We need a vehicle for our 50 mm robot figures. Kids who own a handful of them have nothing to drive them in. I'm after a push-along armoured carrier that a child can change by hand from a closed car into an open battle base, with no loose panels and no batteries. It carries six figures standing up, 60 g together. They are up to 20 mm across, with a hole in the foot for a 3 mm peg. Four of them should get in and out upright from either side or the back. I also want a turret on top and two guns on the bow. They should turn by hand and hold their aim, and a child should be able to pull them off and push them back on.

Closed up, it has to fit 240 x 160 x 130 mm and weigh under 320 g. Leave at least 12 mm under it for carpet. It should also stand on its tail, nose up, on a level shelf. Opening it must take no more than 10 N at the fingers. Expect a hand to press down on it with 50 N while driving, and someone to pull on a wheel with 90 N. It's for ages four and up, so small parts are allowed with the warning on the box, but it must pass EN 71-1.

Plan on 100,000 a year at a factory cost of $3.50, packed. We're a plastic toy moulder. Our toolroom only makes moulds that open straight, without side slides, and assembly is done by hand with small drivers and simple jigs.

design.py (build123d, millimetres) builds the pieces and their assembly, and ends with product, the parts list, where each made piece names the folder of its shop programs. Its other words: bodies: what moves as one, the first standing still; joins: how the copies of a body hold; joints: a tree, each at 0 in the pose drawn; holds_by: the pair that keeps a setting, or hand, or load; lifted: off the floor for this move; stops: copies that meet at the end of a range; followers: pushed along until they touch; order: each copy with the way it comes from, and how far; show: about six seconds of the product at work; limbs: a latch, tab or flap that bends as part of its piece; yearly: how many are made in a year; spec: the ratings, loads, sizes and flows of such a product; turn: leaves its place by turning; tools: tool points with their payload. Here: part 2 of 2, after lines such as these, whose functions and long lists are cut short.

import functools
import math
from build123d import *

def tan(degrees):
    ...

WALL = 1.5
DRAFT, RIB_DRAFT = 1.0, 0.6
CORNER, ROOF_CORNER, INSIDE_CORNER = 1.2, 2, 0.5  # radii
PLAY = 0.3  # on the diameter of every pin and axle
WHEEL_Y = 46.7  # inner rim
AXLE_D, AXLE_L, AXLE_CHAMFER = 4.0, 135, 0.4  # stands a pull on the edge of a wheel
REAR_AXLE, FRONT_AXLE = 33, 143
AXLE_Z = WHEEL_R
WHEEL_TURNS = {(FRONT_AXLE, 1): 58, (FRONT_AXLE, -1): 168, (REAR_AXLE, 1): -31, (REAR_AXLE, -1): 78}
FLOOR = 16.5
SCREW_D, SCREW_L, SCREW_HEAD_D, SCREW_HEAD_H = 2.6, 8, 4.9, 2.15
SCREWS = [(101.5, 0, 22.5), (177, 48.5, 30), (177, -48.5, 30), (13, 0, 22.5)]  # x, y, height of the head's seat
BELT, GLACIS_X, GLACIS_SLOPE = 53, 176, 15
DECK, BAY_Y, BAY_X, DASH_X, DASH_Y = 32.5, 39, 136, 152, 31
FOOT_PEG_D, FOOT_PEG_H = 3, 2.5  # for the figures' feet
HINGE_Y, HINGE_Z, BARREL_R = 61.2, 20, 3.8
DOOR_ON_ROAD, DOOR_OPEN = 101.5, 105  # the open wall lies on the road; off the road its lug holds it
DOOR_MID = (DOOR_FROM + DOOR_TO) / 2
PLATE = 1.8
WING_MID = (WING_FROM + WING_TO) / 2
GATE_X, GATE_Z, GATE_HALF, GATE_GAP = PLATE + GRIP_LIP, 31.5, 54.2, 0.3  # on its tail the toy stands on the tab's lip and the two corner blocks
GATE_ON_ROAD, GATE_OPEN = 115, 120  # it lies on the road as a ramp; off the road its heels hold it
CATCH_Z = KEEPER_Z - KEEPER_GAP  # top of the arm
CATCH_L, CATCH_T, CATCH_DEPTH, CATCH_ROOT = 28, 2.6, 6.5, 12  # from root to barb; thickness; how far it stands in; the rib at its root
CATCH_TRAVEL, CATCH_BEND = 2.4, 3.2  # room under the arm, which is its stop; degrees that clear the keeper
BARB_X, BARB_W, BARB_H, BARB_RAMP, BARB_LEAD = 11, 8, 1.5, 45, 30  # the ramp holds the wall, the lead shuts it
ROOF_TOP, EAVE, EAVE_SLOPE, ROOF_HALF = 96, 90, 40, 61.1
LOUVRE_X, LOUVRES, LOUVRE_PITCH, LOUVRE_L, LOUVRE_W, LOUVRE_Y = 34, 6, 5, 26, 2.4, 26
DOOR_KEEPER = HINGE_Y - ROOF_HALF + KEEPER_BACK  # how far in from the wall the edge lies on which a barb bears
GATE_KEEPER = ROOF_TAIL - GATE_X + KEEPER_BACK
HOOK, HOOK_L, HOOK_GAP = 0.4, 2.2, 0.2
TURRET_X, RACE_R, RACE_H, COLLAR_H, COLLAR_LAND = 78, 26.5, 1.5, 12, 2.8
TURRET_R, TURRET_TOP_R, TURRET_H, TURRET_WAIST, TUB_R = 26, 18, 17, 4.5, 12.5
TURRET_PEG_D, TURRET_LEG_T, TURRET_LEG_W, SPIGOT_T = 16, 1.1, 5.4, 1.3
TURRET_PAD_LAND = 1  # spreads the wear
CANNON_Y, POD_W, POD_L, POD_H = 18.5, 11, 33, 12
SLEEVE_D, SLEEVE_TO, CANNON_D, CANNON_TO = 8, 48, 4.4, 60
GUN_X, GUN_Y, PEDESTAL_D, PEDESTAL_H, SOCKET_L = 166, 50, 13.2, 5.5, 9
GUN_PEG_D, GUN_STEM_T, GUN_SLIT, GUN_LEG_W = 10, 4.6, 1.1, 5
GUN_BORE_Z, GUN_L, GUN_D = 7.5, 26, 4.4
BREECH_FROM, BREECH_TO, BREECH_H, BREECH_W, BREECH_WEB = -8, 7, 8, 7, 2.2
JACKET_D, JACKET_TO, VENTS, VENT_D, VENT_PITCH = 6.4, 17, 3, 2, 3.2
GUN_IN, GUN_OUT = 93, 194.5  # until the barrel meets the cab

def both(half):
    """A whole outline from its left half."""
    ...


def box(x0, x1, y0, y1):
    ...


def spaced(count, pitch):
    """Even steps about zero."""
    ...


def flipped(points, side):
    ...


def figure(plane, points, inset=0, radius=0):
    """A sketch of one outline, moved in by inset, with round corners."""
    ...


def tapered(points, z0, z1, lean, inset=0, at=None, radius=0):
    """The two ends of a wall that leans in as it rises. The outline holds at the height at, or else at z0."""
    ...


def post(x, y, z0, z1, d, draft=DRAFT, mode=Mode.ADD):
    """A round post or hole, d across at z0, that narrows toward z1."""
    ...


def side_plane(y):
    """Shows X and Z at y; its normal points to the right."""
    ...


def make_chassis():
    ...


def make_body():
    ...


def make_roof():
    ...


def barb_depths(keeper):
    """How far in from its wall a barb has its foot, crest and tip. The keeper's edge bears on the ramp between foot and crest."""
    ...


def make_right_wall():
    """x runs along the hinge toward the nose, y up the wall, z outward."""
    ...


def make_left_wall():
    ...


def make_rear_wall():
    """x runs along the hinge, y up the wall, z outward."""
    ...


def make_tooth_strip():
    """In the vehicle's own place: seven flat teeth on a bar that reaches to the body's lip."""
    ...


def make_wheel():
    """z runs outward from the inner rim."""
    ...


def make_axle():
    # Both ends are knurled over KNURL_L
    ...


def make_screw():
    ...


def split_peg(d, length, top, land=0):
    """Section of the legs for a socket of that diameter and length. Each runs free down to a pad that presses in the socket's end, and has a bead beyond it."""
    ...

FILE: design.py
@functools.cache
def turret_form(depth):
    """The turret with its two cannon housings: its outside at depth 0, the room under it at depth 1."""
    wall, under = WALL * depth, 3 if not depth else -DRAFT
    with BuildPart() as form:
        cone = (TURRET_R - TURRET_TOP_R) / (TURRET_H - TURRET_WAIST)
        waist, top = TURRET_R - wall * 1.2, TURRET_TOP_R - wall * (1.2 - cone)
        revolve(figure(Plane.XZ, [(0, 0), (waist - TURRET_WAIST * tan(under), 0), (waist, TURRET_WAIST), (top, TURRET_H - wall), (0, TURRET_H - wall)]), Axis.Z)
        for side in (1, -1):
            pod = flipped(box(0, POD_L, CANNON_Y - POD_W / 2, CANNON_Y + POD_W / 2), side)
            with BuildPart() as housing:
                loft(tapered(pod, TURRET_WAIST, POD_H - wall, 5, wall, radius=2 - wall), ruled=True)
                if not depth:
                    fillet(housing.edges().group_by(Axis.Z)[-1], CORNER)
                loft(tapered(pod, TURRET_WAIST, 0, -under, wall, radius=2 - wall), ruled=True)
        post(0, 0, WALL - wall, TURRET_H, 2 * (TUB_R + wall), -DRAFT, Mode.SUBTRACT)
    return form.part


def make_turret():
    """The origin lies on its race. A figure stands in the open tub, between two cannon."""
    with BuildPart() as turret:
        add(turret_form(0))
        fillet(turret.edges().group_by(Axis.Z)[-1], CORNER)
        for side in (1, -1):
            with BuildSketch(Plane.XY.shift_origin((0, side * CANNON_Y, 0)).offset(TURRET_WAIST)) as cannon:
                sleeve, tube = SLEEVE_D / 2, CANNON_D / 2
                Polygon((POD_L - 2, 0), (CANNON_TO, 0), (CANNON_TO, tube + 0.5), (CANNON_TO - 0.5, tube + 0.9), (CANNON_TO - 1.6, tube + 0.9), (CANNON_TO - 2.2, tube),
                        (SLEEVE_TO + 2, tube), (SLEEVE_TO, sleeve), (POD_L - 2, sleeve), align=None)
            revolve(cannon.sketch, Axis((0, side * CANNON_Y, TURRET_WAIST), (1, 0, 0)))
            core = flipped(box(POD_L + 0.5, SLEEVE_TO - 1, CANNON_Y - tube + 0.3, CANNON_Y + tube - 0.3), side)
            loft(tapered(core, 0, TURRET_WAIST + tube - 0.4, DRAFT), ruled=True, mode=Mode.SUBTRACT)
        add(turret_form(1), mode=Mode.SUBTRACT)
        post(0, 0, WALL, WALL + FOOT_PEG_H, FOOT_PEG_D)
        # Four springy legs, each with a bead under a window in the floor
        with BuildPart(mode=Mode.SUBTRACT):
            loft(leg_cross(WALL + 0.5), ruled=True)
            post(0, 0, -2 * COLLAR_H, TURRET_H, TURRET_PEG_D - PLAY, 0, Mode.SUBTRACT)
        with BuildPart():
            revolve(figure(Plane.XZ, split_peg(TURRET_PEG_D, COLLAR_H, 0.5, TURRET_PAD_LAND)), Axis.Z)
            post(0, 0, 0.5, -COLLAR_H - HOOK_L - 1, TURRET_PEG_D - PLAY - 2 * TURRET_LEG_T, -RIB_DRAFT, Mode.SUBTRACT)
            loft(leg_cross(0.5), ruled=True, mode=Mode.INTERSECT)
        # A stiff cross between the legs bears in the collar when the cannon are pushed down
        with BuildPart(mode=Mode.PRIVATE) as spigot:
            loft(tapered(cross(TURRET_PEG_D, SPIGOT_T), 0.5, -COLLAR_H, -RIB_DRAFT, at=0), ruled=True)
            post(0, 0, 0.5, -COLLAR_H, TURRET_PEG_D - PLAY, RIB_DRAFT, Mode.INTERSECT)
        with Locations(Rot(0, 0, 45)):
            add(spigot.part)
    return turret.part


def cross(arm, width):
    half = width / 2
    return both([(arm, half), (half, half), (half, arm), (-half, arm), (-half, half), (-arm, half)])


def leg_cross(top):
    """The drafted cross from which the turret's four legs are cut."""
    return tapered(cross(TURRET_PEG_D / 2 + 2.2, TURRET_LEG_W), top, -COLLAR_H - HOOK_L - 1, -DRAFT, at=0)


def through(points, width, draft=DRAFT, radius=0):
    """A solid of that side view, which narrows from its middle plane to both sides."""
    with BuildPart() as solid:
        for side in (1, -1):
            loft([figure(side_plane(y), points, abs(y) * tan(draft), radius) for y in (0, side * width / 2)], ruled=True)
    return solid.part


def make_bow_gun():
    """The origin lies on its pedestal; it fires along x."""
    r, jacket, low, high = GUN_D / 2, JACKET_D / 2, GUN_BORE_Z - BREECH_H / 2, GUN_BORE_Z + BREECH_H / 2
    peg, shoulder, stem = (GUN_PEG_D - PLAY) / 2, PEDESTAL_D / 2 - 0.4, GUN_STEM_T / 2
    breech = [(BREECH_FROM + 2, low), (BREECH_TO, low), (BREECH_TO, high), (BREECH_FROM + 3, high), (BREECH_FROM, GUN_BORE_Z)]
    with BuildPart() as gun:
        # A stiff stem that stands on the pedestal and bears in it, between two springy legs
        revolve(figure(Plane.XZ, [(0, -2 * SOCKET_L), (peg, -2 * SOCKET_L), (peg, 0), (shoulder, 0), (shoulder, WALL), (BREECH_W / 2 - 0.5, low + 1), (0, low + 1)]), Axis.Z)
        add(through(box(-stem, stem, -SOCKET_L, high), PEDESTAL_D), mode=Mode.INTERSECT)
        with BuildPart():
            for end in (1, -1):
                add(through(box(end * (stem + GUN_SLIT), end * GUN_PEG_D, -2 * SOCKET_L, high), GUN_LEG_W))
            revolve(figure(Plane.XZ, split_peg(GUN_PEG_D, SOCKET_L, low + 0.5)), Axis.Z, mode=Mode.INTERSECT)
        # Breech, and a barrel in a vented jacket
        add(through(breech, BREECH_W, 3, 0.6))
        with BuildSketch(Plane.XZ.shift_origin((0, 0, GUN_BORE_Z))):
            Polygon((BREECH_TO - 1, 0), (GUN_L, 0), (GUN_L, r + 0.1), (GUN_L - 0.5, r + 0.6), (GUN_L - 2, r), (JACKET_TO + 1, r), (JACKET_TO, jacket), (BREECH_TO - 1, jacket),
                    align=None)
        revolve(axis=Axis((0, 0, GUN_BORE_Z), (1, 0, 0)))
        with BuildSketch(Plane.XZ):
            with Locations([((BREECH_TO + JACKET_TO) / 2 + x, GUN_BORE_Z) for x in spaced(VENTS, VENT_PITCH)]):
                Circle(VENT_D / 2)
        extrude(amount=JACKET_D, both=True, mode=Mode.SUBTRACT)
        # Breech and stem are cored from both sides
        for side in (1, -1):
            web = side * BREECH_WEB / 2
            loft([figure(side_plane(y), breech, WALL + 0.3 - abs(y) * tan(3), 0.5) for y in (web, side * BREECH_W / 2)], ruled=True, mode=Mode.SUBTRACT)
            core = box(-stem, stem, -SOCKET_L, WALL - 0.5)
            loft([figure(side_plane(y), core, WALL - 0.1 - abs(y) * tan(DRAFT), 0.5) for y in (web, side * PEDESTAL_D / 2)], ruled=True, mode=Mode.SUBTRACT)
    return gun.part


STANCE = Plane(origin=(0, -FLOOR, 0), x_dir=(0, 0, 1), z_dir=(0, 1, 0)).location
LEFT_WALL = Plane((DOOR_MID, HINGE_Y, HINGE_Z), x_dir=(-1, 0, 0), z_dir=(0, 1, 0)).location
RIGHT_WALL = Plane((DOOR_MID, -HINGE_Y, HINGE_Z), x_dir=(1, 0, 0), z_dir=(0, -1, 0)).location
REAR_WALL = Plane((GATE_X, 0, GATE_Z), x_dir=(0, -1, 0), z_dir=(-1, 0, 0)).location


def wheel_place(x, side):
    return Pos(x, side * WHEEL_Y, AXLE_Z) * Rot(0, WHEEL_TURNS[x, side], 0) * Plane((0, 0, 0), x_dir=(0, 0, -1), z_dir=(0, side, 0)).location


def spot(x, y, z):
    return list((STANCE * Pos(x, y, z)).position)


def way(x, y, z):
    return list(Vector(spot(x, y, z)) - STANCE.position)


if __name__ == "__main__":
    wheel, axle, screw, gun = make_wheel(), make_axle(), make_screw(), make_bow_gun()
    assembly = Compound(children=[
        STANCE * make_body(),  # Body-1
        STANCE * make_chassis(),  # Chassis-1
        STANCE * make_roof(),  # Roof-1
        STANCE * make_tooth_strip(),  # Tooth strip-1
        *[STANCE * Pos(x, y, seat) * Rot(180, 0, 25) * screw for x, y, seat in SCREWS],  # Screw
        *[STANCE * Pos(x, 0, AXLE_Z) * Rot(90, 0, 0) * axle for x in (FRONT_AXLE, REAR_AXLE)],  # Axle
        *[STANCE * wheel_place(x, side) * wheel for x, side in WHEEL_TURNS],  # Wheel
        STANCE * LEFT_WALL * make_left_wall(),  # Left wall-1
        STANCE * RIGHT_WALL * make_right_wall(),  # Right wall-1
        STANCE * REAR_WALL * make_rear_wall(),  # Rear wall-1
        STANCE * Pos(TURRET_X, 0, ROOF_TOP + RACE_H) * make_turret(),  # Turret-1
        *[STANCE * Pos(GUN_X, side * GUN_Y, BELT + PEDESTAL_H) * gun for side in (1, -1)],  # Bow gun
    ])

PURPLE, RED, BLACK = "#4b2e88 plastic", "#8f1828 plastic", "#111114 plastic"
FORWARD, AFT, LEFT, RIGHT, UP, DOWN = way(1, 0, 0), way(-1, 0, 0), way(0, 1, 0), way(0, -1, 0), way(0, 0, 1), way(0, 0, -1)
CATCHES, WALLS = ["left catch", "right catch", "rear catch"], ["left wall", "right wall", "rear wall"]
AJAR = 15  # the barbs are clear of their keepers


def catch_limb(name, copy, place, middle, y, keeper, hand=1):
    """The arm of a catch, which bends down in the plane of its wall. hand is -1 on the mirrored wall."""
    root, end = hand * (middle + BARB_X - CATCH_L + 1), hand * (middle + BARB_X + BARB_W / 2 + 0.5)
    hinge = STANCE * place * Pos(root, y - CATCH_T / 2, 0)
    corners = [[min(root, end), y - CATCH_T - 0.5, -barb_depths(keeper)[-1] - 0.5], [max(root, end), y + BARB_H + 0.5, PLATE + 0.5]]
    return {"name": name, "of": copy, "box": corners, "at": list(hinge.position), "axis": list(hinge.z_axis.direction * -hand), "range": [0, CATCH_BEND]}


product = {
    "name": "Toy armoured carrier",
    "yearly": 100000,
    "pieces": {
        "Chassis": {"folder": "chassis", "material": "ABS", "finish": PURPLE},
        "Body": {"folder": "body", "material": "ABS", "finish": PURPLE},
        "Roof": {"folder": "roof", "material": "ABS", "finish": PURPLE},
        "Left wall": {"folder": "left_wall", "material": "ABS", "finish": PURPLE},
        "Right wall": {"folder": "right_wall", "material": "ABS", "finish": PURPLE},
        "Rear wall": {"folder": "rear_wall", "material": "ABS", "finish": PURPLE},
        "Tooth strip": {"folder": "tooth_strip", "material": "ABS", "finish": RED},
        "Turret": {"folder": "turret", "material": "ABS", "finish": RED},
        "Bow gun": {"folder": "bow_gun", "material": "ABS", "finish": RED},
        "Wheel": {"folder": "wheel", "material": "ABS", "finish": BLACK},
        "Axle": {"folder": "axle", "material": "cold-heading steel C10C", "finish": "nickel"},
        "Screw": {"bought": f"TAPPING {SCREW_D}x{SCREW_L}"},
    },
    "bodies": {
        "hull": ["Body-1", "Chassis-1", "Roof-1", "Tooth strip-1"],
        "front wheels": ["Axle-1", "Wheel-1", "Wheel-2"],
        "rear wheels": ["Axle-2", "Wheel-3", "Wheel-4"],
        "left wall": ["Left wall-1"],
        "right wall": ["Right wall-1"],
        "rear wall": ["Rear wall-1"],
        "turret": ["Turret-1"],
        "left gun": ["Bow gun-1"],
        "right gun": ["Bow gun-2"],
    },
    "joins": [
        ["Chassis-1", "Body-1", "snap"],  # the four sill clips, besides the screws; a blade in each slot frees them
        ["Roof-1", "Body-1", "glue"],  # solvent cement on the rim and lips only; the corner posts stay dry
        ["Tooth strip-1", "Body-1", "glue"],  # solvent cement
        ["Turret-1", "Roof-1", "snap"],
        ["Bow gun-1", "Body-1", "snap"],
        ["Bow gun-2", "Body-1", "snap"],
        # The knurl is drawn as plain wire; its crests are 0.24 larger than the bore
        *[[f"Wheel-{k + 1}", f"Axle-{k // 2 + 1}", "press"] for k in range(4)],
    ],
    "joints": [
        {"name": "front axle", "type": "hinge", "on": "hull", "moves": "front wheels", "at": spot(FRONT_AXLE, 0, AXLE_Z), "axis": LEFT},
        {"name": "rear axle", "type": "hinge", "on": "hull", "moves": "rear wheels", "at": spot(REAR_AXLE, 0, AXLE_Z), "axis": LEFT},
        # No finger works a catch: a pull of about 5 N on the wall's tab cams it aside, and a push of about 3 N shuts it
        {"name": "left wall", "type": "hinge", "on": "hull", "moves": "left wall", "at": spot(DOOR_MID, HINGE_Y, HINGE_Z), "axis": AFT, "range": [0, DOOR_OPEN],
         "holds_by": ["left catch", "Roof-1"]},
        {"name": "right wall", "type": "hinge", "on": "hull", "moves": "right wall", "at": spot(DOOR_MID, -HINGE_Y, HINGE_Z), "axis": FORWARD, "range": [0, DOOR_OPEN],
         "holds_by": ["right catch", "Roof-1"]},
        {"name": "rear wall", "type": "hinge", "on": "hull", "moves": "rear wall", "at": spot(GATE_X, 0, GATE_Z), "axis": RIGHT, "range": [0, GATE_OPEN],
         "holds_by": ["rear catch", "Roof-1"], "lifted": True},
        {"name": "turret", "type": "hinge", "on": "hull", "moves": "turret", "at": spot(TURRET_X, 0, ROOF_TOP), "axis": UP, "holds_by": ["Turret-1", "Roof-1"]},
        {"name": "left gun", "type": "hinge", "on": "hull", "moves": "left gun", "at": spot(GUN_X, GUN_Y, BELT), "axis": UP, "range": [-GUN_IN, GUN_OUT],
         "holds_by": ["Bow gun-1", "Body-1"]},
        {"name": "right gun", "type": "hinge", "on": "hull", "moves": "right gun", "at": spot(GUN_X, -GUN_Y, BELT), "axis": DOWN, "range": [-GUN_IN, GUN_OUT],
         "holds_by": ["Bow gun-2", "Body-1"]},
    ],
    "limbs": [
        catch_limb("left catch", "Left wall-1", LEFT_WALL, WING_MID - DOOR_MID, CATCH_Z - HINGE_Z, DOOR_KEEPER, -1),
        catch_limb("right catch", "Right wall-1", RIGHT_WALL, WING_MID - DOOR_MID, CATCH_Z - HINGE_Z, DOOR_KEEPER),
        catch_limb("rear catch", "Rear wall-1", REAR_WALL, 0, CATCH_Z - GATE_Z, GATE_KEEPER),
    ],
    "followers": [{"joint": name, "between": [name, "Roof-1"], "toward": -1} for name in CATCHES],
    "stops": [
        # The road carries an open wall. Off the road a side wall's lug meets its stop block, and the rear wall's heels meet the rim
        {"joint": "left wall", "at": DOOR_OPEN, "between": ["Left wall-1", "Body-1"]},
        {"joint": "right wall", "at": DOOR_OPEN, "between": ["Right wall-1", "Body-1"]},
        {"joint": "rear wall", "at": GATE_OPEN, "between": ["Rear wall-1", "Body-1"]},
        *[{"joint": joint, "at": at, "between": [copy, "Roof-1"]} for joint, copy in (("left gun", "Bow gun-1"), ("right gun", "Bow gun-2")) for at in (-GUN_IN, GUN_OUT)],
    ],
    "order": [
        {"put": ["Body-1"]},
        {"put": ["Tooth strip-1"], "from": UP, "travel": 20},
        {"put": ["Left wall-1"], "turn": {"at": spot(DOOR_MID, HINGE_Y, HINGE_Z), "axis": AFT, "angle": 90}, "from": DOWN, "travel": 30},
        {"put": ["Right wall-1"], "turn": {"at": spot(DOOR_MID, -HINGE_Y, HINGE_Z), "axis": FORWARD, "angle": 90}, "from": DOWN, "travel": 30},
        {"group": "rolling chassis", "steps": [
            {"put": ["Chassis-1"]},
            {"put": ["Axle-1", "Axle-2"], "from": LEFT, "travel": AXLE_L},
            {"put": ["Wheel-1", "Wheel-3"], "from": LEFT, "travel": 30},
            {"put": ["Wheel-2", "Wheel-4"], "from": RIGHT, "travel": 30},
        ]},
        {"put": ["@rolling chassis"], "from": DOWN, "travel": 40},
        {"put": ["Screw-1", "Screw-2", "Screw-3", "Screw-4"], "from": DOWN, "travel": 25},
        {"put": ["Rear wall-1"], "from": UP, "travel": 30},
        {"put": ["Roof-1"], "from": UP, "travel": 70},
        {"put": ["Turret-1", "Bow gun-1", "Bow gun-2"], "from": UP, "travel": 20},
    ],
    "show": [
        {"move": {"front axle": 540, "rear axle": 540}, "seconds": 1.3, "steady": True},
        {"move": {"turret": 120, "left gun": 100, "right gun": 100}, "seconds": 1},
        {"move": dict.fromkeys(WALLS, AJAR), "seconds": 0.4},
        {"move": {"left wall": DOOR_ON_ROAD, "right wall": DOOR_ON_ROAD, "rear wall": GATE_ON_ROAD}, "seconds": 0.9},
        {"move": {"turret": 360, "left gun": 0, "right gun": 0}, "seconds": 1.3},
        {"move": dict.fromkeys(WALLS, AJAR), "seconds": 0.8},
        {"move": dict.fromkeys(WALLS, 0), "seconds": 0.4},
    ],
    "tools": [{"on": "Body-1", "at": spot(DOOR_MID, 0, DECK), "payload_kg": 0.06}],  # six figures on the deck
    # Every axis is worked by hand: there is no motor, cell, board or cable
    "spec": {
        "grams": 288,
        "loads": [
            {"on": "Body-1", "newtons": 0.6, "at": spot(DOOR_MID, 0, DECK)},  # the weight of six figures on their pegs
            {"on": "Roof-1", "newtons": 50, "way": DOWN, "at": spot(LOUVRE_X, 0, ROOF_TOP)},  # a child's hand that drives it on its wheels
            {"on": "Wheel-1", "newtons": 90, "way": LEFT},  # a child's pull on a wheel
        ],
    },
}
